**Background**

We sell servo amplifiers and small automation machines, and need an AC servo motor to go with our 200 V amplifier. It drives belts, screws and robot joints directly, starting and stopping all day. Customers bolt it to machines already drilled for a 60 mm servo flange and use our existing cables. We will have it made under contract. It is a middle-priced industrial product: cost matters, but not at the expense of life or smooth running.

**Goals**

- 400 W: 1.27 N m at 3000 rpm continuously, 3.82 N m peak, 6000 rpm maximum.
- Amplifier current: 2.6 A rated, 8.5 A peak.
- Position feedback of 131,072 counts per turn over RS-485, from a 5 V supply.
- Rotor inertia at most 0.25 kg cm².
- Shaft loads of 245 N across, 5 mm from the tip, and 74 N along it either way. Calculated bearing life of 20,000 h at 3000 rpm under both.

**Constraints**

- 50,000 a year.
- Flange 60 mm square, four 5.5 mm holes on a 70 mm circle, pilot 50 h7 and 3 mm high.
- Plain shaft 14 h6, tip 30 mm ahead of the flange face.
- At most 110 mm behind the flange face and 1.4 kg. Both connectors on one side, at most 45 mm above the shaft axis.
- Power plug: six 1 mm round pins at 2.5 mm pitch, earth mating first, in a keyed 16 x 4 mm mouth; two M2 screws 16.5 mm apart.
- Encoder plug: six pins at 2 mm pitch and a screen contact in a keyed 16 x 4 mm mouth; two M2 threads on a 10 x 13.4 mm diagonal.
- Winding within class B (130 °C) at rated load in 40 °C air, on a 250 x 250 x 6 mm aluminium plate.
- IP55 with plugs fitted, except at the shaft opening.
- No brake; the power plug keeps two contacts for one.

---

**What the brief fixes**

The flange, shaft and plugs are given. That leaves a 60 mm square, 110 mm long, in which to make 1.27 N m from 2.6 A and lose the heat through the flange. The worst shaft case is 245 N near the tip together with 74 N of thrust.

**Design decisions**

1. **Coils on single teeth keep the motor short.** Twelve teeth face ten magnets, one coil to a tooth. Each coil ends 4.5 mm beyond the iron. A distributed winding stacks three phases at each end; with the same 3.05 mm build that adds about 12 mm, and 98.5 mm becomes about 111 mm, over the limit.

2. **A 28 mm rotor meets the inertia limit.** Magnets, core and the other turning parts give 0.09 + 0.05 + 0.06 = 0.20 kg cm². A 32 mm rotor of the same length reaches about 0.32 and takes 2 mm from slots whose coils are only 7.7 mm deep. The bore is 28.8 mm, so the air gap is 0.4 mm.

3. **56 turns fit between torque and voltage.** Four coils in series make 224 turns a phase. With about 1.03 T in the gap, torque per ampere is 2.12 x 0.93 x 224 x 2 x 1.03 T x 14.2 mm x 40 mm = 0.52 N m.
   - At 2.6 A that is 1.35 N m; 52 turns would give 1.26, too little.
   - Back EMF at 6000 rpm is 0.52 x 628 / √3 = 189 V. The room takes 61 turns, but those would make 205 V on a 200 V supply.

4. **The stator iron is split so the slots can be filled.** Toward the bore, neighbouring coils lie under 0.5 mm apart, so a one-piece core leaves no lane for a winding needle. I use a star of teeth, joined by 0.35 mm bridges at the bore, and a separate yoke. Coils are wound on PPS bobbins and pushed on from outside; the yoke is then shrunk over the teeth's wedge-shaped tips. The sheets are 0.35 mm thick because the field reaches 500 Hz (6000 rpm, five pole pairs).

5. **The winding runs hard, so it is potted.** The 0.5 mm wire carries 2.6 / 0.1963 = 13.2 A/mm². At 2.0 ohm a phase the loss is 3 x 2.6² x 2.0 = 41 W cold. Heat-conducting epoxy fills the gaps and reaches the frame. I estimate 63 W in all when hot, with the frame at 87 °C and the winding at 100 °C.

6. **An extruded frame sits between two castings.** A one-piece cast body needs draft: 1° over 51.5 mm is 0.9 mm, which must be machined out beside a wall that is 2.5 mm at the corner channels. An extrusion has no draft. Four M3 x 68 bolts of class 10.9 clamp flange, frame and bracket, and enter the flange by 5.5 mm. The frame is shrunk onto the yoke with 0.09 mm nominal interference.

7. **The front bearing locates and the rear one floats.** Bearing centres are 64.5 mm apart and the load hangs 30 mm ahead. The front carries 245 x 94.5 / 64.5 = 359 N, the rear 114 N.
   - Front, 6202: with 74 N thrust plus 40 N preload, the equivalent load is 0.56 x 359 + 2.0 x 114 = 429 N. Life is (7650 / 429)³ million turns, or 31,500 h. A 6002 gives about 14,000 h.
   - Rear, 6901: about 45,000 h. Its 24 mm outside passes the stator bore, so the finished rotor goes in from the front.
   - Aluminium outgrows the shaft by about 0.05 mm between the bearings when hot. The rear bearing therefore slides, in a steel sleeve that does not open up as an aluminium seat would. A wave washer gives 22 x 1.8 = 40 N.

8. **The shaft is sized by its interfaces, not by stress.** In C45 the worst bending is about 23 MPa, at the grinding relief behind the front bearing (6.9 N m on 14.5 mm); a notch factor of 5 makes it 115 MPa, against about 250 in fatigue. The rotor bends about 0.004 mm against the 0.4 mm gap. The sintered core is pressed on by at least 0.012 mm: about 25 MPa, which at 0.1 friction holds 35 N m, so it needs no key. At 6000 rpm each 5.6 g magnet pulls with 27 N; the 0.15 mm glass wrap sees about 7 MPa.

9. **The encoder is optical.** One count is 0.0027°. An on-axis magnetic chip is shorter, but its errors of tenths of a degree swamp the last bits. A 33 mm glass disc with 512 lines, interpolated 256 times, gives 131,072 counts. The disc has 0.3 mm of radial room on its hub, so it is centred while turning and then bonded. The board has 2.5 mm holes for M2 screws, so the detector can be aligned. The housing is hot, so the detector and light source are 125 °C grades.

10. **Both sockets stay low.** The power socket is a wedge slid in from the rear under the bracket's skin and bedded in sealant. Its three phase pins plug straight into the stator's connection board, so no power wires need routing. The earth pin has a slack lead to its own screw. The encoder socket stands on the cover, 39.5 mm above the axis at its top. Five wires make a service loop to a keyed plug on the board.

11. **Static seals only.** O-rings of 1 mm cord seal both ends of the frame. Flat nitrile gaskets under cover and encoder socket are held at 20% squeeze by metal lands. At the shaft, a steel retainer leaves a 0.5 mm gap and its dome stays inside the 3 mm pilot. The brief exempts this opening, so I add no lip seal or its drag.

**Making, at 50,000 a year**

- Flange, bracket, cover, encoder carrier: die-cast A380, machined at seats and threads.
- Frame: 6063 extrusion, sawn and bored.
- Laminations: stamped M270-35A with bonding varnish, 111 layers.
- Bobbins, sockets, dust ring: injection moulded; the bobbins round their terminal pins, the power socket round its six pins, the encoder socket round its shield contact.
- Power pins: bent from brass wire and gold plated. Circuit boards: etched FR4.
- Shaft and bearing sleeve: turned and ground C45.
- Rotor core: sintered, then bored.
- Retainer, end rings, shield contact: stamped. Gaskets and label: die-cut.
- Through bolts: headed, rolled and hardened. Disc hub: turned.
- Bought: bearings, magnets, wire, paper, resin, code disc, detector, light source, small connectors, O-rings, circlip, wave washer, shim and standard screws.

**Assembly and service**

1. Bond the star and yoke stacks. Wind the bobbins, push them on, shrink the yoke over them and solder the connection board.
2. Heat the frame to 160 °C, drop the stator against its shoulder and pot it.
3. Put shim, washer and sleeve in the bracket; close the frame with flange and bracket.
4. Slide in the power socket and fix the earth tag.
5. Build, wrap, balance and magnetise the rotor. Guide it in between centres so that the magnets never touch the bore; fit the retainer.
6. Fit carrier, dust ring, hub, disc and board; align the detector.
7. Plug in the harness, fit the cover and the label.

Four screws open the encoder. The potted stator cannot be repaired, and the front bearing is bonded in.

**Check against the brief**

- Rated torque: 1.35 N m at 2.6 A, before iron and friction losses. Magnets at 87 °C lose about 7% of their flux; if 1.03 T is a cold figure, 1.25 N m is left, a miss. The hot field must be worked out, and the stack lengthened if it falls short; to be tested.
- Peak torque: estimated 4.0 N m at 8.5 A before losses, as the iron saturates; a thin margin, which the same 7% would use up; to be tested.
- 6000 rpm: 189 V of 200 V leaves little torque there; how much must be worked out from the inductance, and tested.
- Feedback: disc and detector suit 131,072 counts, but the interpolator, 3.3 V regulator and RS-485 driver aren't on the board in the model yet and must be added. Accuracy to be tested.
- Inertia: met, 0.20 of 0.25 kg cm².
- Shaft loads and bearing life: met by calculation, 31,500 h at the worse bearing against 20,000 h. Grease life when hot is to be tested.
- Length, height, mass: met, 98.5 of 110 mm, 39.5 of 45 mm and 1.2 of 1.4 kg.
- Flange and shaft: met as drawn; h6 and h7 need gauging.
- Plugs: layout met (pitches 2.5 and 2 mm, mouths 16 x 4 mm, earth 0.9 mm ahead), both on the top side. Five power pins end 2.6 mm below the top face to pass under the skin, so contact engagement is to be tested.
- Class B: estimated 100 °C; to be tested.
- IP55: to be tested.
- Brake contacts: met, two pins left unwired.
- Smooth running: not shown; cogging, 60 pulses a turn, must be worked out and measured.
- Cost: not costed; parts and tooling must be priced before release.

**Weak spots still open**

- At the loose limit (0.04 mm) the frame's grip on the yoke is gone at 87 °C. The resin then carries the peak torque, at about 0.2 MPa. The yoke's ±0.04 mm band must be halved, which keeps about 0.02 mm.
- A rearward push above the 40 N preload moves the shaft back by the front bearing's play. Its size must be worked out, and the buyer asked whether screw drives can take it.
- The skin over the power socket is 0.9 mm at its rear edge; its casting and its strength under the plug must be worked out.
- There is no temperature sensor; the amplifier must work out the winding's heat from the current; the buyer has yet to confirm that it can.

design.py (build123d, millimetres) builds the pieces and their assembly, and ends with product, the parts list, where each made piece names the folder of its shop programs. Its other words: bodies: what moves as one, the first standing still; joins: how the copies of a body hold; joints: a tree, each at 0 in the pose drawn; flexible: thin and springy; cables: drawn only; order: each copy with the way it comes from, and how far; show: about six seconds of the product at work; stands: false if it is held, hung or bolted down; mounted: what a wall, door or bench holds; in_place: wound, tied or threaded where it sits; yearly: how many are made in a year; spec: the ratings, loads, sizes and flows of such a product; drives: what moves each axis; tools: tool points with their payload; tolerances: datums, sizes and fits that matter, by piece. Part 1 of 2:

FILE: design.py
"""AC servo motor, 400 W, 200 V, 60 mm flange, with a 17-bit optical encoder.

The shaft runs along x and the flange face is x = 0. Pieces that lie round the shaft are
built with the shaft's axis as their z; their y points up in the product.
"""
import math

from build123d import *


# ---- Outside
SIDE = 60
AXIS_Z = SIDE / 2
LENGTH = 98.5
MOUNT_PCD, MOUNT_HOLE = 70, 5.5  # 60 mm servo flange, four M5 screws
MOUNT_XY = MOUNT_PCD / 2 * math.cos(math.radians(45))
CHANNEL_R = 5.5  # corner channels, about the mounting holes
EDGE_R = 1
DRAFT, CORE_DRAFT, PLASTIC_DRAFT = 1, 3, 1  # die-cast outside, die-cast inside, mouldings
LEAD_IN, MOULD_PLAY = 0.3, 0.1
CONTACT_TIGHT = 0.02  # grip of plugs and contacts
SCREW_ACROSS, SCREW_OUT = 16, 26.3  # screws in the ribs beside the channels
NOTCH_R = 3.3  # room for their heads
CLEAR = {2: 2.2, 2.5: 2.7, 3: 3.4}  # clearance holes, ISO 273
PITCH = {2: 0.4, 2.5: 0.45, 3: 0.5}
CAP_HEAD, CAP_KEY, CAP_KEY_DEPTH = 5.5, 2.5, 1.6  # ISO 4762, M3

# ---- Bearings
FRONT_BORE, FRONT_OD, FRONT_W, FRONT_RING = 15, 35, 11, 21.4  # 6202 ZZ, clearance C3
REAR_BORE, REAR_OD, REAR_W, REAR_RING = 12, 24, 6, 15.8  # 6901 ZZ, clearance C3
FRONT_BEARING_X, REAR_BEARING_X = -0.5, 66.5
RACE_DEPTH, RACE_PLAY = 0.6, 0.02
SEAT_TIGHT = 0.005  # the middle of k5
FRONT_PLAY = 0.02  # filled by retaining compound
REAR_PLAY = 0.035  # closes to the middle of G7 as the sleeve is pressed in
SLEEVE_D, SLEEVE_TIGHT, SLEEVE_L, SLEEVE_LEAD = 28, 0.05, 6.2, 1  # steel seat of the floating bearing; half its grip is left at 100 C
SLEEVE_BAND = [-0.008, 0.008]  # on the sleeve and on its seat
SLEEVE_BORE_BAND = [-0.0045, 0.0045]  # ISO 286 JS5
SLEEVE_NOSE = 2.2  # its tapered end stays clear of the hub's stiff root, so that the bore closes evenly
WAVE_OD, WAVE_ID, WAVE_T, WAVE_H = 25.6, 21.4, 0.3, 1.4  # fitted height
WAVE_FREE, WAVE_RATE, WAVE_POCKET = 3.2, 22, 26
SHIM_OD, SHIM_ID, SHIM_T = 25.8, 21, 0.2  # keeps the wave washer off the aluminium
CLIP_T, CLIP_GROOVE_D, CLIP_GROOVE_W = 1, 14.3, 1.1  # DIN 471, 15 x 1
CLIP_BACK, CLIP_LUG_H, CLIP_LUG_W, CLIP_GAP, CLIP_HOLE = 2.2, 3.6, 3.4, 3.3, 1.7

# ---- Front flange
FLANGE_T, FLANGE_R, FLANGE_L = 6, 4.5, 10
SEAM_AT, SEAM_STEP = 2, 0.15  # fine seam round the flange's edge
PILOT_D, PILOT_H = 50, 3  # 60 mm servo flange, h7
RECESS_D, RECESS_FLOOR = 47.5, 1
FRONT_HUB_D, FRONT_HUB_END, FRONT_HUB_BEVEL, FRONT_SHOULDER_D = 39, 12, 1, 30
FRONT_WEB, FRONT_ROOM_D, FRONT_RIB_END = 3, 50.2, 8  # cored pockets round the hub
RETAINER_SCREW_R, RETAINER_ANGLES = 21.1, (90, 210, 330)
RETAINER_TAP = 5
FRONT_RIB_W, REAR_RIB_W, RIB_L = 4.8, 6, 12  # ribs that carry tapped holes
BOLT_L, BOLT_THREAD, BOLT_TAP = 68, 12, 8  # through bolts, made to length: they go 5.5 into the flange
LIGHTENING_D, LIGHTENING_DEPTH = 3.4, 7  # cored holes in the corner ribs that take no bolt

# ---- Spigots with their O-rings
SPIGOT_L, SPIGOT_PLAY = 4, 0.03
CORD, GROOVE_W, GROOVE_DEPTH, GROOVE_AT = 1, 1.4, 0.75, 1.3
FRONT_O_RING, REAR_O_RING = 50.5, 51  # free bores, stretched by 3% in their grooves
ENTRY_DEPTH, ENTRY_ANGLE = 1.1, 20  # the frame's lead-ins for them

# ---- Frame
FRAME_X, FRAME_L = FLANGE_L, 51.5
FRAME_FRONT_BORE, FRAME_BORE = 53.4, 54
PLUG_SCREW_X, PLUG_SCREW_SPAN = 59.5, 16.5
PLUG_SCREW_TAP = 2.6
LABEL_X, LABEL_DROP, LABEL_W, LABEL_H, LABEL_T, LABEL_R = 38, 2, 35, 21, 0.1, 1.5

# ---- Rear bracket
BRACKET_X, BRACKET_L = FRAME_X + FRAME_L, 14.5
BOLT_SEAT = 11
REAR_ROOM_D, REAR_WALL = 50.8, 2.2
REAR_HUB_D, REAR_HUB_START, REAR_HOLE = 32, 4, 11
CARRIER_PILOT_D, CARRIER_PILOT_H = 24, 1.5
BOSS_START, BOSS_R, EARTH_R, EARTH_ANGLE, EARTH_TAP = 7.5, 20.4, 22.3, 30, 4.8
COVER_TAP, CARRIER_TAP = 6.5, 4.5

# ---- Bearing retainer: its rim seats flat in the recess, and its cup is the stop for the bonded outer ring
RETAINER_T = 0.7
RETAINER_BEND = RETAINER_T / 2  # inside radius of the cup's two bends
RETAINER_D, RETAINER_HOLE = 47.2, 16
RETAINER_CUP_R, RETAINER_DOME_R, RETAINER_DOME_H, RETAINER_SLOPE = 17.6, 13.9, 1.6, 45

# ---- Stator
SLOTS, LAM_T, VARNISH = 12, 0.35, 0.01
STACK_X, STACK_L = 16.5, 40  # each stack is gauged to this height within 0.2, by a sheet more or less
LAM_PITCH = LAM_T + VARNISH
LAMS = round(STACK_L / LAM_PITCH)
LEAD_LAMS = 2  # the star's first sheets have shorter teeth, which lead the yoke on
SHRINK_FIT = 0.09  # half of it is left when the aluminium frame is at 100 C
YOKE_BAND, FRAME_BAND = [-0.04, 0.04], [-0.01, 0.01]  # on the yoke and on its seat
STATOR_BORE, BRIDGE = 28.8, 0.35
TOOTH_W, SHOE_R, SHOE_W = 4.4, 15, 5.6
YOKE_FLAT, YOKE_CORNER = 24, 1
TIP_H, TIP_TIGHT = 0.7, 0.01  # each tooth ends in a 45 degree wedge, which the yoke grips as it cools
STACK_MID = STACK_X + STACK_L / 2

# ---- Poles
POLE_PLAY, YOKE_PLAY, WINDOW_END_PLAY = 0.05, 0.1, 0.3
BOBBIN_WALL, SADDLE_T, SADDLE_R, BOBBIN_DRAFT = 0.8, 0.95, 0.8, 0.5
BOBBIN_IN, BOBBIN_OUT = SHOE_R + POLE_PLAY, YOKE_FLAT - YOKE_PLAY
BOBBIN_FACE, BOBBIN_W, BOBBIN_END = BOBBIN_IN + BOBBIN_WALL, 7.9, 23.3  # the flange that lies on the shoe
WINDOW_W, WINDOW_L = TOOTH_W + 2 * POLE_PLAY, STACK_L + 2 * WINDOW_END_PLAY
BLOCK_IN, BLOCK_W, START_SLOT, START_SLOT_L, SEAT_POST = 13.65, 6.8, 0.7, 1.5, 1  # terminal block on the flange's rear end
TERMINAL_R, TERMINAL_SPAN, TERMINAL_D, TERMINAL_L, TERMINAL_IN = 14.75, 3.9, 0.6, 5, 1.9
LINER_T, LINER_L = 0.18, STACK_L + 4  # aramid paper round each coil: one layer to the iron, two between neighbours
WIRE_D, TURNS, BUILD = 0.5, 56, 3.05  # six layers of grade 2 wire, 0.566 over its enamel; the room takes 61 turns
COIL_IN, COIL_OUT = BOBBIN_FACE + LINER_T, BOBBIN_OUT - LINER_T
COIL_KNEE = (WINDOW_W / 2 + BUILD + 2 * LINER_T + POLE_PLAY) / math.tan(math.pi / SLOTS)  # from here outward the slot takes all six layers
RING_BOARD_Z, RING_BOARD_T, RING_BOARD_OD, RING_BOARD_ID, RING_BOARD_HOLE = 24.7, 1, 43.4, 27.2, 1  # from the stack's middle
RING_BOARD_X = STACK_MID + RING_BOARD_Z
RECEPTACLE_W, RECEPTACLE_H, CONTACT_D, CONTACT_TAIL, CONTACT_HOLE, FUNNEL = 2.8, 2.9, 1.6, 0.6, 0.8, 0.4  # 2.5 mm pitch, three ways
POTTING_PLAY, POTTING_FRONT, POTTING_REAR, POTTING_CAP_D, POTTING_LIP_D = 0.2, 11.1, 64, 44.6, 25.6

# ---- Rotor
SHAFT_D, SHAFT_OUT, SHAFT_STEP_X = 14, 30, -3.5  # 60 mm servo flange, h6
SHAFT_CHAMFER, CENTRE_MARK = 0.5, 2
COLLAR_D, CORE_BORE, CORE_TIGHT, REAR_COLLAR_D = 19, 15, 0.025, 14
NECK_D, NECK_END, STUB_D, STUB_END, STUB_TAP = 10, 78, 6, 82, 6.5
RELIEF_W, RELIEF_DEPTH = 1.2, 0.25  # grinding reliefs
POLES, CORE_FLAT = 10, 11
MAGNET_W, MAGNET_R, GLUE, WRAP_T = 7, 13.85, 0.04, 0.15  # side by side, the magnets fill the flats and space each other
END_RING_D, END_RING_HOLE, END_RING_T = 24.4, 15.1, 2  # stops for the magnets and lands for balancing

# ---- Encoder
CARRIER_X = BRACKET_X + BRACKET_L
CARRIER_D, CARRIER_BASE, CARRIER_RIM, CARRIER_GAP, CARRIER_PLAY = 50, 2.5, 4.5, 8, 0.03
POST_R, POST_D, POST_H, POST_ANGLES, POST_TAP = 22, 4.2, 10.4, (90, 210, 330), 4.2
CARRIER_SCREW_ANGLES = (0, 180)
EARTH_BAY = (3.6, 7.5)  # corner of the cut-out for the earth lead and its screw
DUST_D, DUST_WALL, DUST_PLAY, DUST_GAP = 38, 1.2, 0.1, 0.15
TRACK_R = 14.5  # the light passes the disc here, straight below the shaft
LAMP_D, LAMP_H, LAMP_LENS, HOLDER_H, KEY_OUT, KEY_H = 4.4, 2.6, 1, 3.8, 21.5, 1.6
FLEX_W, FLEX_T, FLEX_OUT, FLEX_BEND, FLEX_ROOM = 4, 0.15, 24.4, 1.2, 0.3
FLEX_SOCKET_R, FLEX_SOCKET_W, FLEX_SOCKET_L, FLEX_SOCKET_H, FLEX_IN = 19.8, 6.4, 4, 2, 2.5  # 2 mm pitch, two ways
DISC_X, DISC_D, DISC_T = 83, 33, 1
HUB_X, HUB_D, HUB_FLANGE_D, HUB_FLANGE_T, HUB_END, HUB_PLAY = 78.3, 10, 20, 1.2, 84.5, 0.02
BOARD_X, BOARD_T, BOARD_D, BOARD_HOLE, BOARD_FLAT = CARRIER_X + POST_H, 1.6, 49.4, 8, 23
BOARD_SCREW_HOLE = 2.5  # the board is shifted until the detector's signals are largest, then screwed down
DETECTOR_W, DETECTOR_H = 5, 1.4
PLUG_WAYS, PLUG_PITCH, PLUG_IN, PLUG_OUT = 7, 1.25, 3.2, 1.5
HEADER_AT, HEADER_W, HEADER_L, HEADER_H, HEADER_WALL = (12, 7), 10.65, 4.2, 3.4, 0.45

# ---- Encoder cover
GASKET_T, GASKET_GAP, LAND_R = 0.5, 0.4, 2.6  # lands round the screws stop the squeeze at 20%
COVER_X = CARRIER_X + GASKET_GAP
COVER_L, COVER_CHANNEL_R, COVER_DRAFT, COVER_EDGE = LENGTH - COVER_X, 5.3, 0.7, 0.7
COVER_SEAT_X = 92
COVER_ROOM_D, COVER_BACK, COVER_POCKET_W, COVER_POCKET_OUT, COVER_CORE_DRAFT = 52, 2, 21, 27.8, 2
PAD_TOP = 30.7

# ---- Encoder socket
SOCKET_X, SOCKET_Y = 89.5, -8
SOCKET_W, SOCKET_L, SOCKET_R, SOCKET_T, SOCKET_H = 17, 20, 3.5, 2, 8
SOCKET_SEAL_T, SOCKET_SEAL_GAP, SOCKET_BOSS_D = 1, 0.8, 3.4  # bosses under the screws stop the squeeze at 20%
SOCKET_SCREW = (5, 6.7)  # screws on one diagonal, inserts on the other
SHROUD_W, SHROUD_L, LUG_OUT, LUG_IN, LUG_R = 6.4, 18.4, 7.5, 3.9, 2
MOUTH_W, MOUTH_L, MOUTH_KEY_OUT, MOUTH_KEY = 4, 16, 5.3, (-4.2, 2.7)
INSERT_D, INSERT_L = 3, 4
NECK_W, NECK_L, NECK_H, NECK_PLAY, SOCKET_TAP = 4.2, 16.2, 1.8, 0.3, 4.6
BAR_W, BAR_PITCH, WAYS, BAR_PIN, BAR_OUT, BAR_TAIL = 2, 2, 6, 0.5, 4, 2.8  # pin header, 2 mm pitch
SHIELD_AT, SHIELD_W, SHIELD_T, SHIELD_TIP = 7.1, 2, 0.4, 6.2  # blade for the cable's screen, at the far end of the mouth
SHIELD_TAIL, SHIELD_EYE, SHIELD_ANCHOR = 4, 0.9, (3.2, 1)

# ---- Power socket
POWER_X, POWER_WINDOW_PLAY = 66.7, 0.15
POWER_MOUTH_L, POWER_MOUTH_W, POWER_MOUTH_DRAFT = 16, 4, 0.5
POWER_KEY, POWER_KEY_W, POWER_KEY_AT = 0.4, 1.2, 0.3
# The socket is a wedge that lies under the bracket's skin; heights are from the shaft's axis, at the rear face
POWER_L, POWER_FRONT, POWER_TOP, POWER_BOTTOM, POWER_DRAFT = 19.4, 63.4, 28.8, 17.6, 2
POWER_EAR_L, POWER_LEDGE, POWER_R, POWER_PLAY = 21.6, 26.3, 0.9, 0.1
POWER_FLOOR, POWER_WALL, POWER_TAIL_FRONT, POWER_TAIL_T = 24, 1.2, 65.4, 3
PIN_D, PIN_PITCH, EARTH_LEADS_BY = 1, 2.5, 0.9
PIN_TIP = 27.4  # low enough to pass under the skin
PIN_LEG_AT, PIN_LEG, PIN_BEND = 20, 4, 1.3
BARRIER_T, BARRIER_H = 0.6, 0.6  # ribs that lengthen the creepage path between the pins
TAG_HOLE, TAG_RING, TAG_T, TAG_REACH, TAG_W, TAG_EYE = 3.2, 5.5, 0.3, 7, 3, 1.4
LOCK_D, LOCK_T, LOCK_SPLIT = 5.6, 1, 0.2

UP = (Align.CENTER, Align.CENTER, Align.MIN)
DOWN = (Align.CENTER, Align.CENTER, Align.MAX)


def polar(r, angle):
    return r * math.cos(math.radians(angle)), r * math.sin(math.radians(angle))


def lean(depth, angle):
    """How far a drafted wall moves over its depth."""
    return depth * math.tan(math.radians(angle))


def pinwheel(x, y):
    return [(x, y), (-y, x), (-x, -y), (y, -x)]


BOLTS = pinwheel(-SCREW_ACROSS, SCREW_OUT)
COVER_SCREWS = pinwheel(SCREW_ACROSS, SCREW_OUT)
MOUNT_HOLES = pinwheel(MOUNT_XY, MOUNT_XY)
RETAINER_SCREWS = [polar(RETAINER_SCREW_R, a) for a in RETAINER_ANGLES]
CARRIER_SCREWS = [polar(POST_R, a) for a in CARRIER_SCREW_ANGLES]
POSTS = [polar(POST_R, a) for a in POST_ANGLES]
EARTH_SCREW = polar(EARTH_R, EARTH_ANGLE)
SOCKET_SCREWS = [(s * SOCKET_SCREW[0], s * SOCKET_SCREW[1]) for s in (1, -1)]
SOCKET_INSERTS = [(-x, y) for x, y in SOCKET_SCREWS]
POWER_PINS = [(k - (WAYS - 1) / 2) * PIN_PITCH for k in range(WAYS)]
PHASE_PINS = POWER_PINS[2:5]
PHASE_PLACES = [(y, PIN_LEG_AT) for y in PHASE_PINS]
TERMINALS = [(TERMINAL_R, side * TERMINAL_SPAN / 2) for side in (-1, 1)]  # a coil's start and finish
BAR_PINS = [(k - (WAYS - 1) / 2) * BAR_PITCH for k in range(WAYS)]
TOOTH_ANGLES = [k * 360 / SLOTS for k in range(SLOTS)]
POLE_ANGLES = [k * 360 / POLES for k in range(POLES)]


# ---------------------------------------------------------------- Shared sketches


def body_section(channel_r=CHANNEL_R, inset=0.0):
    """The square with its four corner channels."""
    wall = MOUNT_XY - channel_r - inset
    with BuildSketch() as section:
        Rectangle(SIDE - 2 * inset, SIDE - 2 * inset)
        with GridLocations(2 * wall + SIDE, 2 * wall + SIDE, 2, 2):
            RectangleRounded(SIDE, SIDE, channel_r + inset, mode=Mode.SUBTRACT)
        fillet([v for v in section.vertices() if max(abs(v.X), abs(v.Y)) > SIDE / 2 - inset - 0.01], EDGE_R - inset)
    return section.sketch


def head_notches(screws, r=NOTCH_R):
    """A notch round each screw, open to the flat and to the channel beside it."""
    with BuildSketch() as notches:
        with Locations(*[(x + math.copysign(r, x), y + math.copysign(r, y)) for x, y in screws]):
            RectangleRounded(4 * r, 4 * r, r)
    return notches.sketch


def half_section(points):
    """A closed outline of (radius, z), ready to revolve."""
    with BuildSketch(Plane.XZ) as section:
        with BuildLine():
            Polyline(*points, close=True)
        make_face()
    return section.sketch


def spigot_profile(bore, face, way):
    """A spigot for that bore, with its O-ring groove, from the joint face to the tip."""
    r, root = (bore - SPIGOT_PLAY) / 2, bore / 2 - GROOVE_DEPTH
    steps = [(r, 0), (r, GROOVE_AT), (root, GROOVE_AT), (root, GROOVE_AT + GROOVE_W), (r, GROOVE_AT + GROOVE_W),
             (r, SPIGOT_L - LEAD_IN), (r - LEAD_IN, SPIGOT_L)]
    return [(radius, face + way * z) for radius, z in steps]


def rib(radius, angle, width, foot, top):
    """A drafted rib between a bearing hub and the wall."""
    with BuildPart() as web:
        with BuildSketch(Plane.XY.offset(foot)):
            with Locations(polar(radius, angle)):
                Rectangle(RIB_L, width, rotation=angle)
        extrude(amount=top - foot, taper=CORE_DRAFT)
    return web.part


# ---------------------------------------------------------------- Housing


def flange_room():
    """The cored space behind the flange, which leaves the bearing hub and three ribs."""
    tip, wall, hub = FLANGE_L + SPIGOT_L, FRONT_ROOM_D / 2, FRONT_HUB_D / 2
    with BuildPart() as room:
        revolve(half_section([(0, tip), (wall, tip), (wall - lean(tip - FRONT_WEB, CORE_DRAFT), FRONT_WEB),
                              (hub + lean(FRONT_HUB_END - FRONT_WEB, CORE_DRAFT), FRONT_WEB), (hub, FRONT_HUB_END - FRONT_HUB_BEVEL),
                              (hub - 2 * FRONT_HUB_BEVEL, FRONT_HUB_END), (0, FRONT_HUB_END)]))
        fillet(room.edges().group_by(Axis.Z)[0], 1)
        for angle in RETAINER_ANGLES:
            add(rib(RETAINER_SCREW_R, angle, FRONT_RIB_W, FRONT_WEB - 1, FRONT_RIB_END), mode=Mode.SUBTRACT)
    return room.part


def make_front_flange():
    seat_r, shoulder = (FRONT_OD + FRONT_PLAY) / 2, FRONT_BEARING_X + FRONT_W
    tip, inset = FLANGE_L + SPIGOT_L, SEAM_STEP + lean(SEAM_AT, DRAFT)
    with BuildPart() as flange:
        with BuildSketch():
            RectangleRounded(SIDE, SIDE, FLANGE_R)
        extrude(amount=SEAM_AT, taper=DRAFT)
        with BuildSketch(Plane.XY.offset(SEAM_AT)):
            RectangleRounded(SIDE - 2 * inset, SIDE - 2 * inset, FLANGE_R - inset)
        extrude(amount=FLANGE_T - SEAM_AT, taper=DRAFT)
        extrude(Plane.XY.offset(FLANGE_T) * body_section(inset=SEAM_STEP + lean(FLANGE_T, DRAFT)), FLANGE_L - FLANGE_T, taper=DRAFT)
        revolve(half_section([(0, 0), (PILOT_D / 2, 0), (PILOT_D / 2, LEAD_IN - PILOT_H), (PILOT_D / 2 - LEAD_IN, -PILOT_H), (0, -PILOT_H)]))
        revolve(half_section([(0, FLANGE_L), *spigot_profile(FRAME_FRONT_BORE, FLANGE_L, 1), (0, tip)]))
        add(flange_room(), mode=Mode.SUBTRACT)
        # Recess, bearing seat and shoulder
        revolve(half_section([(0, -PILOT_H), (RECESS_D / 2 + LEAD_IN, -PILOT_H), (RECESS_D / 2, LEAD_IN - PILOT_H), (RECESS_D / 2, RECESS_FLOOR),
                              (seat_r + LEAD_IN, RECESS_FLOOR), (seat_r, RECESS_FLOOR + LEAD_IN), (seat_r, shoulder),
                              (FRONT_SHOULDER_D / 2, shoulder), (FRONT_SHOULDER_D / 2, tip), (0, tip)]), mode=Mode.SUBTRACT)
        with Locations(*MOUNT_HOLES):
            Cylinder(MOUNT_HOLE / 2, FLANGE_T, align=UP, mode=Mode.SUBTRACT)
        with Locations(*[(x, y, RECESS_FLOOR) for x, y in RETAINER_SCREWS]):
            Cylinder(2.5 / 2, RETAINER_TAP, align=UP, mode=Mode.SUBTRACT)
        with Locations(*[(x, y, FLANGE_L) for x, y in BOLTS]):
            Cylinder(3 / 2, BOLT_TAP, align=DOWN, mode=Mode.SUBTRACT)
        with Locations(*[(x, y, FLANGE_L) for x, y in COVER_SCREWS]):
            Cone(LIGHTENING_D / 2 - lean(LIGHTENING_DEPTH, COVER_CORE_DRAFT), LIGHTENING_D / 2, LIGHTENING_DEPTH, align=DOWN, mode=Mode.SUBTRACT)
    return flange.part


def frame_bore_profile():
    front, rear, shoulder, flare = FRAME_FRONT_BORE / 2, FRAME_BORE / 2, STACK_X - FRAME_X, lean(ENTRY_DEPTH, ENTRY_ANGLE)
    return [(front + flare, 0), (front, ENTRY_DEPTH), (front, shoulder), (rear, shoulder), (rear, FRAME_L - ENTRY_DEPTH), (rear + flare, FRAME_L)]


def make_frame():
    with BuildPart() as frame:
        extrude(body_section(), FRAME_L)
        revolve(half_section([(0, 0), *frame_bore_profile(), (0, FRAME_L)]), mode=Mode.SUBTRACT)
        with Locations(*BOLTS):
            Cylinder(CLEAR[3] / 2, FRAME_L, align=UP, mode=Mode.SUBTRACT)
        with BuildSketch(Plane((0, SIDE / 2, PLUG_SCREW_X - FRAME_X), (1, 0, 0), (0, 1, 0))):
            with GridLocations(PLUG_SCREW_SPAN, 0, 2, 1):
                Circle(2 / 2)
        extrude(amount=-PLUG_SCREW_TAP, mode=Mode.SUBTRACT)
    return frame.part


def power_wedge(play=0.0, behind=0.0):
    """The outside of the power socket with its two ears, or with play its tunnel; in the bracket's coordinates."""
    grow = 2 * (play + lean(behind, POWER_DRAFT))
    with BuildPart() as wedge:
        for length, bottom in ((POWER_L, POWER_BOTTOM), (POWER_EAR_L, POWER_LEDGE)):
            with BuildSketch(Plane.XY.offset(BRACKET_L + behind)):
                with Locations((0, (POWER_TOP + bottom) / 2)):
                    RectangleRounded(length + grow, POWER_TOP - bottom + grow, POWER_R + grow / 2)
            extrude(amount=POWER_FRONT - CARRIER_X - play - behind, taper=POWER_DRAFT)
    return wedge.part


def power_mouth(height, play=0.0):
    """The outline that takes the plug, with a key at each end, at that height above the shaft's axis."""
    with BuildSketch(Plane((0, height, POWER_X - BRACKET_X), (1, 0, 0), (0, 1, 0))) as mouth:
        Rectangle(POWER_MOUTH_L + 2 * play, POWER_MOUTH_W + 2 * play)
        with Locations(*[(side * (POWER_MOUTH_L / 2 + play), POWER_KEY_AT) for side in (-1, 1)]):
            Rectangle(2 * POWER_KEY, POWER_KEY_W, mode=Mode.SUBTRACT)
        fillet(mouth.vertices(), 0.15)
    return mouth.sketch


def power_window():
    """The way for the plug through the bracket's skin."""
    with BuildPart() as window:
        extrude(power_mouth(SIDE / 2, POWER_WINDOW_PLAY), POWER_LEDGE - SIDE / 2, taper=DRAFT)
    return window.part


def bracket_room():
    """The cored space in the rear bracket, which leaves the bearing hub and three bosses."""
    floor, wall = BRACKET_L - REAR_WALL, REAR_ROOM_D / 2
    with BuildPart() as room:
        revolve(half_section([(0, -SPIGOT_L), (wall, -SPIGOT_L), (wall - lean(floor + SPIGOT_L, COVER_CORE_DRAFT), floor),
                              (REAR_HUB_D / 2 + lean(floor - REAR_HUB_START, COVER_CORE_DRAFT), floor), (REAR_HUB_D / 2, REAR_HUB_START), (0, REAR_HUB_START)]))
        fillet(room.edges().group_by(Axis.Z)[-1], 1)
        for angle in (*CARRIER_SCREW_ANGLES, EARTH_ANGLE):
            add(rib(BOSS_R, angle, REAR_RIB_W, floor + 1, BOSS_START), mode=Mode.SUBTRACT)
    return room.part


def rear_seat_profile():
    """The sleeve's seat, the pocket for the wave washer behind it, and the shaft's hole."""
    seat_r, stop = SLEEVE_D / 2, REAR_HUB_START + SLEEVE_L
    bottom = REAR_BEARING_X + REAR_W + WAVE_H + SHIM_T - BRACKET_X
    return [(seat_r + LEAD_IN, REAR_HUB_START), (seat_r, REAR_HUB_START + 2 * LEAD_IN), (seat_r, stop), (WAVE_POCKET / 2, stop),
            (WAVE_POCKET / 2, bottom), (REAR_HOLE / 2, bottom), (REAR_HOLE / 2, BRACKET_L + CARRIER_PILOT_H)]


def make_rear_bracket():
    end, pilot_r = BRACKET_L + CARRIER_PILOT_H, (CARRIER_PILOT_D - CARRIER_PLAY) / 2
    with BuildPart() as bracket:
        extrude(body_section(), BRACKET_L, taper=COVER_DRAFT)
        revolve(half_section([(0, 0), *spigot_profile(FRAME_BORE, 0, -1), (0, -SPIGOT_L)]))
        revolve(half_section([(0, BRACKET_L), (pilot_r, BRACKET_L), (pilot_r, end - LEAD_IN), (pilot_r - LEAD_IN, end), (0, end)]))
        add(bracket_room(), mode=Mode.SUBTRACT)
        revolve(half_section([(0, REAR_HUB_START), *rear_seat_profile(), (0, end)]), mode=Mode.SUBTRACT)
        extrude(Plane.XY.offset(BRACKET_L) * head_notches(BOLTS), BRACKET_L - BOLT_SEAT, dir=(0, 0, -1), taper=CORE_DRAFT, mode=Mode.SUBTRACT)
        add(power_wedge(POWER_PLAY), mode=Mode.SUBTRACT)
        add(power_window(), mode=Mode.SUBTRACT)
        # Through bolts, cover screws, carrier screws and the earth screw
        with Locations(*BOLTS):
            Cylinder(CLEAR[3] / 2, BOLT_SEAT, align=UP, mode=Mode.SUBTRACT)
        with Locations(*[(x, y, BRACKET_L) for x, y in COVER_SCREWS]):
            Cylinder(3 / 2, COVER_TAP + PITCH[3], align=DOWN, mode=Mode.SUBTRACT)
        with Locations(*[(x, y, BRACKET_L) for x, y in CARRIER_SCREWS]):
            Cylinder(2.5 / 2, CARRIER_TAP, align=DOWN, mode=Mode.SUBTRACT)
        with Locations((*EARTH_SCREW, BRACKET_L)):
            Cylinder(3 / 2, EARTH_TAP, align=DOWN, mode=Mode.SUBTRACT)
    return bracket.part


def sleeve_profile():
    """The outside and the bore, each from the mouth to the far end."""
    outer, inner = (SLEEVE_D + SLEEVE_TIGHT) / 2, (REAR_OD + REAR_PLAY) / 2
    return ([(outer, 0), (outer, SLEEVE_L - SLEEVE_NOSE), (outer - LEAD_IN, SLEEVE_L)],
            [(inner + SLEEVE_LEAD / 2, 0), (inner, SLEEVE_LEAD), (inner, SLEEVE_L)])


def make_bearing_sleeve():
    outside, bore = sleeve_profile()
    with BuildPart() as sleeve:
        revolve(half_section([*outside, *bore[::-1]]))
    return sleeve.part


PAD = Plane((SOCKET_Y, PAD_TOP, SOCKET_X - COVER_X), (0, 0, 1), (0, 1, 0))  # the socket's seat on the cover


def cover_room():
    """The cored space in the cover: round, with a pocket behind three of the flats."""
    with BuildPart() as room:
        with BuildSketch() as mouth:
            Circle(COVER_ROOM_D / 2)
            Rectangle(2 * COVER_POCKET_OUT, COVER_POCKET_W)
            Rectangle(COVER_POCKET_W, COVER_POCKET_OUT, align=(Align.CENTER, Align.MAX))
            fillet(mouth.vertices(), 1.6)
        extrude(amount=COVER_L - COVER_BACK, taper=COVER_CORE_DRAFT)
        fillet(room.edges().group_by(Axis.Z)[-1], 0.8)
    return room.part


def cover_window():
    """The way for the encoder's wires and plug through the top of the cover."""
    with BuildPart() as window:
        with BuildSketch(PAD):
            RectangleRounded(NECK_W + 2 * NECK_PLAY, NECK_L + 2 * NECK_PLAY, 1.2)
        extrude(amount=-12, taper=COVER_CORE_DRAFT)
    return window.part


def make_encoder_cover():
    seat = COVER_SEAT_X - COVER_X
    with BuildPart() as cover:
        extrude(body_section(COVER_CHANNEL_R), COVER_L, taper=COVER_DRAFT)
        extrude(Plane.XY.offset(COVER_L) * head_notches(COVER_SCREWS), COVER_L - seat, dir=(0, 0, -1), taper=COVER_CORE_DRAFT, mode=Mode.SUBTRACT)
        fillet(cover.edges().group_by(Axis.Z)[-1], COVER_EDGE)
        with BuildSketch():  # lands
            add(body_section(COVER_CHANNEL_R))
            add(head_notches(COVER_SCREWS, LAND_R), mode=Mode.INTERSECT)
        extrude(amount=-GASKET_GAP)
        with BuildSketch(PAD.offset(-2)):
            RectangleRounded(SOCKET_W, SOCKET_L, SOCKET_R)
        extrude(amount=2, taper=CORE_DRAFT)
        add(cover_room(), mode=Mode.SUBTRACT)
        add(cover_window(), mode=Mode.SUBTRACT)
        with Locations(*[(x, y, seat) for x, y in COVER_SCREWS]):
            Cylinder(CLEAR[3] / 2, seat + GASKET_GAP, align=DOWN, mode=Mode.SUBTRACT)
        with BuildSketch(PAD):  # bosses
            with Locations(*SOCKET_SCREWS):
                Circle(SOCKET_BOSS_D / 2)
        extrude(amount=SOCKET_SEAL_GAP, taper=CORE_DRAFT)
        with BuildSketch(PAD.offset(SOCKET_SEAL_GAP)):
            with Locations(*SOCKET_SCREWS):
                Circle(2 / 2)
        extrude(amount=-SOCKET_TAP, mode=Mode.SUBTRACT)
    return cover.part


def retainer_face(offset=0.0, rim=RETAINER_D / 2, hole=RETAINER_HOLE / 2):
    """The retainer's line at that depth from its inner face: rim, cup for the outer ring, dome over the circlip."""
    cup, slope = RECESS_FLOOR - FRONT_BEARING_X, math.radians(RETAINER_SLOPE)
    run = RETAINER_DOME_H / math.tan(slope)
    shift = offset * math.tan(slope / 2)
    points = [(rim, offset), (RETAINER_CUP_R + offset, offset), (RETAINER_CUP_R + offset, cup + offset),
              (RETAINER_DOME_R + run + shift, cup + offset), (RETAINER_DOME_R + shift, cup + RETAINER_DOME_H + offset),
              (hole, cup + RETAINER_DOME_H + offset)]
    hollow, round_ = RETAINER_BEND + RETAINER_T - offset, RETAINER_BEND + offset
    return points, [hollow, round_, hollow + RETAINER_BEND, round_ + RETAINER_BEND]


def make_bearing_retainer():
    (inner, inner_r), (outer, outer_r) = retainer_face(), retainer_face(RETAINER_T)
    with BuildPart() as retainer:
        with BuildSketch(Plane.XZ):
            with BuildLine():
                FilletPolyline(*inner, radius=inner_r)
                FilletPolyline(*outer, radius=outer_r)
                Line(inner[0], outer[0])
                Line(inner[-1], outer[-1])
            make_face()
        revolve()
        with Locations(*RETAINER_SCREWS):
            Cylinder(CLEAR[2.5] / 2, RETAINER_T, align=UP, mode=Mode.SUBTRACT)
    return retainer.part


def make_cover_gasket():
    with BuildPart() as gasket:
        with BuildSketch():
            add(body_section(inset=0.2))
            Circle(COVER_ROOM_D / 2 - LEAD_IN, mode=Mode.SUBTRACT)
            add(head_notches(COVER_SCREWS, LAND_R + LEAD_IN), mode=Mode.SUBTRACT)
        extrude(amount=GASKET_T)
    return gasket.part


def make_label():
    with BuildPart() as label:
        with BuildSketch():
            RectangleRounded(LABEL_W, LABEL_H, LABEL_R)
        extrude(amount=LABEL_T)
    return label.part


# ---------------------------------------------------------------- Stator


def tooth(tight=0.0):
    """One tooth from the axis to its wedge-shaped tip."""
    side, shoulder = TOOTH_W / 2, YOKE_FLAT + tight
    with BuildSketch() as outline:
        Polygon((0, -side), (shoulder, -side), (shoulder + TIP_H, TIP_H - side), (shoulder + TIP_H, side - TIP_H), (shoulder, side), (0, side), align=None)
    return outline.sketch


def star_section(tight=TIP_TIGHT):
    """Twelve teeth, whose shoes hang together by thin bridges."""
    with BuildSketch() as star:
        RegularPolygon(STATOR_BORE / 2 + BRIDGE, SLOTS, major_radius=False, rotation=0)
        with PolarLocations(0, SLOTS):
            add(tooth(tight))
            Rectangle(SHOE_R, SHOE_W, align=(Align.MIN, Align.CENTER))
        Circle(STATOR_BORE / 2, mode=Mode.SUBTRACT)
    return star.sketch


def yoke_opening():
    """A flat for each coil, with a notch that centres and keys the tooth."""
    with BuildSketch() as opening:
        RegularPolygon(YOKE_FLAT, SLOTS, major_radius=False, rotation=180 / SLOTS)
        fillet(opening.vertices(), YOKE_CORNER)
        with PolarLocations(0, SLOTS):
            add(tooth())
    return opening.sketch


def make_star_lamination(tight=TIP_TIGHT):
    with BuildPart() as lamination:
        extrude(star_section(tight), LAM_T)
    return lamination.part


def make_lead_lamination():
    return make_star_lamination(-LEAD_IN)


def make_yoke_lamination():
    with BuildPart() as lamination:
        Cylinder((FRAME_BORE + SHRINK_FIT) / 2, LAM_T, align=UP)
        extrude(yoke_opening(), LAM_T, mode=Mode.SUBTRACT)
    return lamination.part


def turn_outline(radius, build=0.0):
    """A turn that lies so far out from the tooth and its two saddles, at that distance from the shaft."""
    with BuildSketch(Plane.YZ.offset(radius)) as outline:
        RectangleRounded(WINDOW_W + 2 * build, WINDOW_L + 2 * (SADDLE_T + build), SADDLE_R + build)
    return outline.sketch


def make_bobbin():
    """A flange on the shoe, a saddle over each end of the tooth, and a block for two terminal pins."""
    window_end, bore = WINDOW_L / 2, STATOR_BORE / 2
    with BuildPart() as bobbin:
        with BuildSketch(Plane.YZ.offset(BOBBIN_IN)):
            RectangleRounded(BOBBIN_W, 2 * BOBBIN_END, 0.5)
            Rectangle(WINDOW_W, WINDOW_L, mode=Mode.SUBTRACT)
        extrude(amount=BOBBIN_WALL)
        with BuildSketch(Plane.YZ.offset(BOBBIN_FACE)) as saddles:
            with GridLocations(0, WINDOW_L + SADDLE_T, 1, 2):
                Rectangle(WINDOW_W, SADDLE_T)
            fillet([v for v in saddles.vertices() if abs(v.Y) > window_end + SADDLE_T / 2], SADDLE_R)
        extrude(amount=BOBBIN_OUT - BOBBIN_FACE, taper=BOBBIN_DRAFT)
        with BuildSketch(Plane.XZ):  # terminal block, bevelled to clear the rotor
            Polygon((BOBBIN_IN, window_end), (BOBBIN_IN, BOBBIN_END), (BLOCK_IN, BOBBIN_END),
                    (BLOCK_IN, window_end + bore - BLOCK_IN), (bore, window_end), align=None)
        extrude(amount=BLOCK_W / 2, both=True)
        with Locations((BLOCK_IN, 0, BOBBIN_END)):  # seat for the connection board
            Box(SEAT_POST, SEAT_POST, RING_BOARD_Z - BOBBIN_END, align=(Align.MIN, Align.CENTER, Align.MIN))
        with Locations((BOBBIN_FACE, 0, BOBBIN_END)):  # slot that takes the start lead past the layers
            Box(START_SLOT, START_SLOT, START_SLOT_L, align=(Align.MAX, Align.CENTER, Align.MAX), mode=Mode.SUBTRACT)
        with Locations(*[(x, y, BOBBIN_END) for x, y in TERMINALS]):
            Cylinder(TERMINAL_D / 2, TERMINAL_IN, align=DOWN, mode=Mode.SUBTRACT)
    return bobbin.part


def make_terminal_pin():
    with BuildPart() as pin:
        Cylinder(TERMINAL_D / 2, TERMINAL_L, align=UP)
        chamfer(pin.edges().sort_by(Axis.Z)[-1], TERMINAL_D / 3)
    return pin.part


def coil_section(skin=0.0):
    """Both sides of a coil with the tooth between them; toward the bore they follow the middle of the slots."""
    inner, outer, side = COIL_IN - skin, COIL_OUT + skin, WINDOW_W / 2 + LINER_T + BUILD + skin
    narrow = side - lean(COIL_KNEE - inner, 180 / SLOTS)
    with BuildSketch() as section:
        Polygon((inner, -narrow), (COIL_KNEE, -side), (outer, -side), (outer, side), (COIL_KNEE, side), (inner, narrow), align=None)
    return section.sketch


def make_slot_liner():
    """A band round the tooth and its saddles, with flaps that are folded over the coil's sides."""
    with BuildPart() as liner:
        extrude(coil_section(LINER_T), LINER_L / 2, both=True)
        extrude(coil_section(), LINER_L / 2, both=True, mode=Mode.SUBTRACT)
        extrude(turn_outline(BOBBIN_FACE, LINER_T), BOBBIN_OUT - BOBBIN_FACE)
        extrude(turn_outline(BOBBIN_FACE), BOBBIN_OUT - BOBBIN_FACE, mode=Mode.SUBTRACT)
    return liner.part


def make_coil():
    """All twelve are wound the same way round, from the start pin to the finish pin."""
    # The turns, and the wraps on the pins, are each drawn as one solid
    (_, start), (_, finish) = TERMINALS
    slot, low, high = BOBBIN_FACE - START_SLOT / 2, LINER_L / 2 + WIRE_D, BOBBIN_END + WIRE_D
    wrap_r = TERMINAL_D / 2 + WIRE_D
    leads = ([(BOBBIN_FACE + 2 * WIRE_D, 0, low), (slot, 0, low), (slot, 0, high), (TERMINAL_R, start, high)],
             [(BOBBIN_OUT - BUILD, finish, high), (TERMINAL_R, finish, high)])
    with BuildPart() as coil:
        extrude(turn_outline(COIL_KNEE, LINER_T + BUILD), COIL_OUT - COIL_KNEE)
        extrude(turn_outline(COIL_KNEE, LINER_T + BUILD), COIL_IN - COIL_KNEE, taper=180 / SLOTS)
        extrude(turn_outline(BOBBIN_FACE, LINER_T), BOBBIN_OUT - BOBBIN_FACE, mode=Mode.SUBTRACT)
        for lead in leads:
            with BuildLine() as path:
                FilletPolyline(*lead, radius=0.6 * WIRE_D) if len(lead) > 2 else Line(*lead)
            with BuildSketch(Plane(path.line @ 0, z_dir=path.line % 0)):
                Circle(WIRE_D / 2)
            sweep()
        with Locations(*[(x, y, BOBBIN_END + WIRE_D / 5) for x, y in TERMINALS]):
            Cylinder(wrap_r, 2 * WIRE_D, align=UP)
            Cylinder(TERMINAL_D / 2, 2 * WIRE_D, align=UP, mode=Mode.SUBTRACT)
    return coil.part


def make_connection_board():
    with BuildPart() as board:
        with BuildSketch():
            Circle(RING_BOARD_OD / 2)
            Circle(RING_BOARD_ID / 2, mode=Mode.SUBTRACT)
            with PolarLocations(0, SLOTS):
                with Locations(*TERMINALS):
                    Circle(RING_BOARD_HOLE / 2, mode=Mode.SUBTRACT)
            with Locations(*PHASE_PLACES):
                Circle(CONTACT_HOLE / 2, mode=Mode.SUBTRACT)
        extrude(amount=RING_BOARD_T)
    return board.part


def receptacle_block():
    with BuildPart() as block:
        with Locations(PHASE_PLACES[1]):
            Box(len(PHASE_PINS) * PIN_PITCH, RECEPTACLE_W, RECEPTACLE_H, align=UP)
    return block.part


def make_phase_receptacle():
    with BuildPart() as housing:
        add(receptacle_block())
        with Locations(*PHASE_PLACES):
            Cylinder((CONTACT_D - CONTACT_TIGHT) / 2, RECEPTACLE_H - FUNNEL, align=UP, mode=Mode.SUBTRACT)
        with Locations(*[(x, y, RECEPTACLE_H) for x, y in PHASE_PLACES]):
            Cone((PIN_D + MOULD_PLAY) / 2, (PIN_D + MOULD_PLAY) / 2 + FUNNEL, FUNNEL, align=DOWN, mode=Mode.SUBTRACT)
    return housing.part


def make_phase_contacts():
    # Each spring contact is drawn as a plain cup that grips its pin
    with BuildPart() as contacts:
        with Locations(*PHASE_PLACES):
            Cylinder(CONTACT_D / 2, RECEPTACLE_H - FUNNEL, align=UP)
            Cylinder(CONTACT_TAIL / 2, RING_BOARD_T, align=DOWN)
        with Locations(*[(x, y, FUNNEL / 2) for x, y in PHASE_PLACES]):
            Cylinder((PIN_D - CONTACT_TIGHT) / 2, RECEPTACLE_H, align=UP, mode=Mode.SUBTRACT)
    return contacts.part


def potting_profile():
    """The resin reaches the frame at both ends of the stack, follows the spigots and the front hub, and buries the board."""
    bore, lip, cap, hub = STATOR_BORE / 2, POTTING_LIP_D / 2, POTTING_CAP_D / 2, FRONT_HUB_D / 2 + POTTING_PLAY
    front, rear = FRONT_ROOM_D / 2 - POTTING_PLAY, REAR_ROOM_D / 2 - POTTING_PLAY
    front_tip, rear_tip = FLANGE_L + SPIGOT_L + POTTING_PLAY, BRACKET_X - SPIGOT_L - POTTING_PLAY
    board, nose, stack_end = RING_BOARD_X + RING_BOARD_T, FRONT_HUB_END + POTTING_PLAY, STACK_X + STACK_L + WINDOW_END_PLAY / 2
    points = [(bore, nose), (hub - 2 * FRONT_HUB_BEVEL, nose), (hub, POTTING_FRONT), (front - lean(front_tip - POTTING_FRONT, CORE_DRAFT), POTTING_FRONT),
              (front, front_tip), (FRAME_FRONT_BORE / 2, front_tip), (FRAME_FRONT_BORE / 2, STACK_X), (FRAME_BORE / 2, STACK_X),
              (FRAME_BORE / 2, rear_tip), (rear, rear_tip), (rear - lean(board - rear_tip, CORE_DRAFT), board), (cap, board), (cap, POTTING_REAR),
              (lip, POTTING_REAR), (lip, stack_end + bore - lip), (bore, stack_end)]
    return [(r, x - STACK_MID) for r, x in points]


def make_potting():
    """Cast under vacuum in the frame, round a mandrel; it fills every play between iron, paper and wire."""
    stack_h = LAMS * LAM_PITCH - VARNISH
    with BuildPart() as pole:
        for piece in (make_bobbin(), make_slot_liner(), make_coil()):
            add(piece)
        with Locations(*[(x, y, BOBBIN_END - TERMINAL_IN) for x, y in TERMINALS]):
            add(make_terminal_pin())
    with BuildPart() as potting:
        revolve(half_section(potting_profile()))
        with BuildSketch(Plane.XY.offset(-STACK_L / 2)):
            Circle(FRAME_BORE)
            add(yoke_opening(), mode=Mode.SUBTRACT)
            add(star_section())
            Circle(STATOR_BORE / 2 + BRIDGE / 2)
        extrude(amount=stack_h, mode=Mode.SUBTRACT)
        with BuildSketch(Plane.XY.offset(RING_BOARD_Z)):
            Circle(RING_BOARD_OD / 2)
            Circle(RING_BOARD_ID / 2, mode=Mode.SUBTRACT)
        extrude(amount=RING_BOARD_T, mode=Mode.SUBTRACT)
        with Locations((0, 0, RING_BOARD_Z + RING_BOARD_T)):
            add(receptacle_block(), mode=Mode.SUBTRACT)
        with PolarLocations(0, SLOTS):
            add(pole.part, mode=Mode.SUBTRACT)
    return potting.part


# ---------------------------------------------------------------- Rotor

# The ground seats: diameter, from, to. Each ends at a shoulder, the first two before it, the others behind it.
SHAFT_SEATS = [
    (SHAFT_D, -SHAFT_OUT, SHAFT_STEP_X),
    (FRONT_BORE + SEAT_TIGHT, SHAFT_STEP_X, FRONT_BEARING_X + FRONT_W),
    (CORE_BORE + CORE_TIGHT, STACK_X - END_RING_T, STACK_X + STACK_L + END_RING_T + LEAD_IN),
    (REAR_BORE + SEAT_TIGHT, REAR_BEARING_X, REAR_BEARING_X + REAR_W + 2 * LEAD_IN),
    (STUB_D - HUB_PLAY, NECK_END, STUB_END),
]
SHAFT_STEPS = sorted([*SHAFT_SEATS, (COLLAR_D, SHAFT_SEATS[1][2], SHAFT_SEATS[2][1]), (REAR_COLLAR_D, SHAFT_SEATS[2][2], REAR_BEARING_X),
                      (NECK_D, SHAFT_SEATS[3][2], NECK_END)], key=lambda step: step[1])
SHAFT_RELIEFS = [(SHAFT_SEATS[1][0], SHAFT_SEATS[1][2] - RELIEF_W), SHAFT_SEATS[2][:2], SHAFT_SEATS[3][:2]]
# Diameter at the root, from, width: the circlip's groove and the grinding reliefs
SHAFT_GROOVES = [(CLIP_GROOVE_D, FRONT_BEARING_X - CLIP_GROOVE_W, CLIP_GROOVE_W), *((d - 2 * RELIEF_DEPTH, start, RELIEF_W) for d, start in SHAFT_RELIEFS)]

def shaft_profile():
    """From the tip to the encoder's end, with a lead-in on every step."""
    points = []
    for k, (d, start, end) in enumerate(SHAFT_STEPS):
        r = d / 2
        rises = k == 0 or SHAFT_STEPS[k - 1][0] < d
        falls = k == len(SHAFT_STEPS) - 1 or SHAFT_STEPS[k + 1][0] < d
        lead = SHAFT_CHAMFER if k == 0 else LEAD_IN
        points += [(r - lead, start), (r, start + lead)] if rises else [(r, start)]
        points += [(r, end - LEAD_IN), (r - LEAD_IN, end)] if falls else [(r, end)]
    return points


def make_shaft():
    with BuildPart() as shaft:
        revolve(half_section([(0, CENTRE_MARK / 2 - SHAFT_OUT), (CENTRE_MARK / 2, -SHAFT_OUT), *shaft_profile(), (0, STUB_END)]))
        for d, start, width in SHAFT_GROOVES:
            with BuildSketch(Plane.XZ):
                with Locations((d / 2, start)):
                    Rectangle(2 * RELIEF_DEPTH, width, align=Align.MIN)
            revolve(mode=Mode.SUBTRACT)
        with Locations((0, 0, STUB_END)):
            CounterSinkHole(3 / 2, 3 / 2 + LEAD_IN, STUB_TAP, 90)
    return shaft.part


def make_rotor_core():
    with BuildPart() as core:
        with BuildSketch() as section:
            RegularPolygon(CORE_FLAT, POLES, major_radius=False, rotation=180 / POLES)
            fillet(section.vertices(), 0.5)
            Circle(CORE_BORE / 2, mode=Mode.SUBTRACT)
        extrude(amount=STACK_L)
        chamfer(core.edges().group_by(Axis.Z)[0].sort_by(SortBy.LENGTH)[-1], LEAD_IN)
    return core.part


def make_end_ring():
    with BuildPart() as ring:
        Cylinder(END_RING_D / 2, END_RING_T, align=UP)
        Cylinder(END_RING_HOLE / 2, END_RING_T, align=UP, mode=Mode.SUBTRACT)
    return ring.part


def make_magnet():
    with BuildPart() as magnet:
        with BuildSketch():
            Circle(MAGNET_R)
            with Locations((CORE_FLAT + GLUE, 0)):
                Rectangle(MAGNET_R, MAGNET_W, align=(Align.MIN, Align.CENTER), mode=Mode.INTERSECT)
        extrude(amount=STACK_L)
    return magnet.part


def make_magnet_wrap():
    with BuildPart() as wrap:
        with BuildSketch():
            Circle(MAGNET_R + WRAP_T)
            Circle(MAGNET_R, mode=Mode.SUBTRACT)
        extrude(amount=STACK_L)
    return wrap.part


# ---------------------------------------------------------------- Encoder


def hub_profile():
    """The hub's outside, from the mouth of its bore to the face under the screw."""
    r, seat, end = HUB_D / 2, DISC_X - HUB_X, HUB_END - HUB_X
    return [(r - LEAD_IN, 0), (r, LEAD_IN), (r, seat - HUB_FLANGE_T), (HUB_FLANGE_D / 2, seat - HUB_FLANGE_T),
            (HUB_FLANGE_D / 2, seat), (r, seat), (r, end - LEAD_IN), (r - LEAD_IN, end)]


def make_disc_hub():
    floor, end = STUB_END - HUB_X, HUB_END - HUB_X
    with BuildPart() as hub:
        revolve(half_section([(STUB_D / 2 + LEAD_IN, 0), *hub_profile(), (CLEAR[3] / 2, end), (CLEAR[3] / 2, floor),
                              (STUB_D / 2, floor), (STUB_D / 2, LEAD_IN)]))
    return hub.part


def make_code_disc():
    with BuildPart() as disc:
        with BuildSketch():
            Circle(DISC_D / 2)
            Circle(HUB_D / 2 + LEAD_IN, mode=Mode.SUBTRACT)  # room to centre the tracks before bonding
        extrude(amount=DISC_T)
    return disc.part


def earth_bay():
    """The cut-out that leaves the earth pin, its lead and its screw in the open."""
    with BuildSketch() as bay:
        with Locations(EARTH_BAY):
            Rectangle(CARRIER_D / 2, CARRIER_D / 2, align=Align.MIN)
        Circle(DUST_D / 2 + DUST_PLAY, mode=Mode.SUBTRACT)
        fillet(bay.vertices(), 1)
    return bay.sketch


def make_encoder_carrier():
    seat_r, bore_r = DUST_D / 2 + DUST_PLAY, CARRIER_PILOT_D / 2
    with BuildPart() as carrier:
        revolve(half_section([(bore_r + LEAD_IN, 0), (CARRIER_D / 2, 0), (CARRIER_D / 2 - lean(CARRIER_RIM, CORE_DRAFT), CARRIER_RIM),
                              (seat_r + lean(CARRIER_RIM - CARRIER_BASE, CORE_DRAFT), CARRIER_RIM), (seat_r, CARRIER_BASE),
                              (bore_r, CARRIER_BASE), (bore_r, LEAD_IN)]))
        with BuildSketch(Plane.XY.offset(CARRIER_RIM)):  # gap for the dust ring's key and the flexible circuit
            with Locations((0, -POST_R)):
                Rectangle(CARRIER_GAP + 2 * lean(CARRIER_RIM - CARRIER_BASE, CORE_DRAFT), 12)
        extrude(amount=CARRIER_BASE - CARRIER_RIM, taper=CORE_DRAFT, mode=Mode.SUBTRACT)
        extrude(earth_bay(), CARRIER_RIM, taper=-CORE_DRAFT, mode=Mode.SUBTRACT)
        with Locations(*[(x, y, CARRIER_RIM) for x, y in POSTS]):
            Cone(POST_D / 2 + lean(POST_H - CARRIER_RIM, CORE_DRAFT), POST_D / 2, POST_H - CARRIER_RIM, align=UP)
        with Locations(*[(x, y, POST_H) for x, y in POSTS]):
            Cylinder(2 / 2, POST_TAP, align=DOWN, mode=Mode.SUBTRACT)
        with Locations(*CARRIER_SCREWS):
            Cylinder(CLEAR[2.5] / 2, CARRIER_RIM, align=UP, mode=Mode.SUBTRACT)
    return carrier.part


def make_dust_ring():
    high, r = POST_H - CARRIER_BASE - DUST_GAP, DUST_D / 2
    with BuildPart() as ring:
        revolve(half_section([(r, 0), (r - lean(high, PLASTIC_DRAFT), high), (r - DUST_WALL + lean(high, PLASTIC_DRAFT), high), (r - DUST_WALL, 0)]))
        with Locations((0, -TRACK_R)):  # holder for the light source
            Cone(LAMP_D / 2 + DUST_WALL + 0.3, LAMP_D / 2 + DUST_WALL + 0.2, HOLDER_H, align=UP)
        with BuildSketch():  # key
            with Locations((0, -KEY_OUT)):
                Rectangle(CARRIER_GAP - 2 * DUST_PLAY, KEY_OUT - TRACK_R - 1, align=(Align.CENTER, Align.MIN))
        extrude(amount=KEY_H, taper=PLASTIC_DRAFT)
        with Locations((0, -TRACK_R)):
            Cone(LAMP_D / 2 + MOULD_PLAY + lean(HOLDER_H, 0.5), LAMP_D / 2 + MOULD_PLAY, HOLDER_H, align=UP, mode=Mode.SUBTRACT)
        with Locations((0, -TRACK_R)):  # channel for the flexible circuit
            Box(FLEX_W + 2 * DUST_PLAY, KEY_OUT, FLEX_ROOM, align=(Align.CENTER, Align.MAX, Align.MIN), mode=Mode.SUBTRACT)
        with Locations((0, -r - DUST_PLAY)):
            Box(FLEX_W + 2 * DUST_PLAY, KEY_OUT, KEY_H, align=(Align.CENTER, Align.MAX, Align.MIN), mode=Mode.SUBTRACT)
    return ring.part


def make_light_source():
    with BuildPart() as lamp:
        with BuildSketch(Plane.XZ):
            with BuildLine():
                Polyline((0, LAMP_H + LAMP_LENS), (0, 0), (LAMP_D / 2, 0), (LAMP_D / 2, LAMP_H), (LAMP_D / 2 - LEAD_IN, LAMP_H))
                TangentArc((0, LAMP_H + LAMP_LENS), (LAMP_D / 2 - LEAD_IN, LAMP_H), tangent=(1, 0))
            make_face()
        revolve()
    return lamp.part


def make_flexible_circuit():
    """From under the light source, round the flat of the board, into the socket on top of it."""
    high, tip = POST_H - CARRIER_BASE + BOARD_T + (FLEX_SOCKET_H + FLEX_T) / 2, FLEX_SOCKET_R + FLEX_SOCKET_L / 2 - FLEX_IN
    with BuildPart() as flex:
        with BuildSketch(Plane.YZ):
            with Locations((-FLEX_OUT, 0)):
                RectangleRounded(FLEX_OUT, high, FLEX_BEND, align=Align.MIN)
            with Locations((FLEX_T - FLEX_OUT, FLEX_T)):
                RectangleRounded(FLEX_OUT, high - 2 * FLEX_T, FLEX_BEND - FLEX_T, align=Align.MIN, mode=Mode.SUBTRACT)
            with Locations((-tip, FLEX_T), (-TRACK_R, 0)):
                Rectangle(FLEX_OUT, high, align=Align.MIN, mode=Mode.SUBTRACT)
        extrude(amount=FLEX_W / 2, both=True)
        with Locations((0, -TRACK_R)):
            Cylinder(FLEX_W / 2, FLEX_T, align=UP)
    return flex.part


def make_flex_socket():
    with BuildPart() as socket:
        Box(FLEX_SOCKET_W, FLEX_SOCKET_L, FLEX_SOCKET_H, align=UP)
        with Locations((0, -FLEX_SOCKET_L / 2, FLEX_SOCKET_H / 2)):
            Box(FLEX_W, FLEX_IN, FLEX_T - CONTACT_TIGHT, align=(Align.CENTER, Align.MIN, Align.CENTER), mode=Mode.SUBTRACT)
    return socket.part


def make_encoder_board():
    with BuildPart() as board:
        with BuildSketch():
            Circle(BOARD_D / 2)
            with Locations((0, -BOARD_FLAT)):
                Rectangle(BOARD_D, BOARD_D, align=(Align.CENTER, Align.MAX), mode=Mode.SUBTRACT)
            Circle(BOARD_HOLE / 2, mode=Mode.SUBTRACT)
            with Locations(*POSTS):
                Circle(BOARD_SCREW_HOLE / 2, mode=Mode.SUBTRACT)
        extrude(amount=BOARD_T)
    return board.part


def make_photodetector():
    with BuildPart() as detector:
        Box(DETECTOR_W, DETECTOR_W, DETECTOR_H, align=DOWN)
    return detector.part


def make_board_header():
    with BuildPart() as header:
        Box(HEADER_W, HEADER_L, HEADER_H, align=UP)
        with Locations((0, -HEADER_L / 2, HEADER_H / 2)):
            Box(HEADER_W - 2 * HEADER_WALL, PLUG_IN, HEADER_H - 2 * HEADER_WALL, align=(Align.CENTER, Align.MIN, Align.CENTER), mode=Mode.SUBTRACT)
        with Locations((0, -HEADER_L / 2, HEADER_H)):  # keyway
            Box(2 * PLUG_PITCH, PLUG_IN, HEADER_H / 2, align=(Align.CENTER, Align.MIN, Align.MAX), mode=Mode.SUBTRACT)
    return header.part


def make_harness_plug():
    with BuildPart() as plug:
        with Locations((0, -HEADER_L / 2 - PLUG_OUT, HEADER_H / 2)):
            Box(HEADER_W - 2 * HEADER_WALL + CONTACT_TIGHT, PLUG_IN + PLUG_OUT, HEADER_H - 2 * HEADER_WALL + CONTACT_TIGHT, align=(Align.CENTER, Align.MIN, Align.CENTER))
            Box(2 * PLUG_PITCH, PLUG_IN + PLUG_OUT, HEADER_H / 2, align=(Align.CENTER, Align.MIN, Align.MIN))  # key
    return plug.part


# ---------------------------------------------------------------- Sockets


SHIELD_PLACE = Plane.XZ.offset(-SHIELD_AT - SHIELD_T / 2).location  # in the encoder socket


def make_shield_contact():
    with BuildPart() as contact:
        with BuildSketch():
            with Locations((0, -SHIELD_TAIL)):
                RectangleRounded(SHIELD_W, SHIELD_TAIL + SHIELD_TIP, 0.6, align=(Align.CENTER, Align.MIN))
            with Locations((0, SOCKET_T / 2)):  # anchor in the socket's floor
                RectangleRounded(*SHIELD_ANCHOR, 0.2)
            with Locations((0, SHIELD_W / 2 - SHIELD_TAIL)):  # eye for the wire
                Circle(SHIELD_EYE / 2, mode=Mode.SUBTRACT)
        extrude(amount=SHIELD_T)
    return contact.part
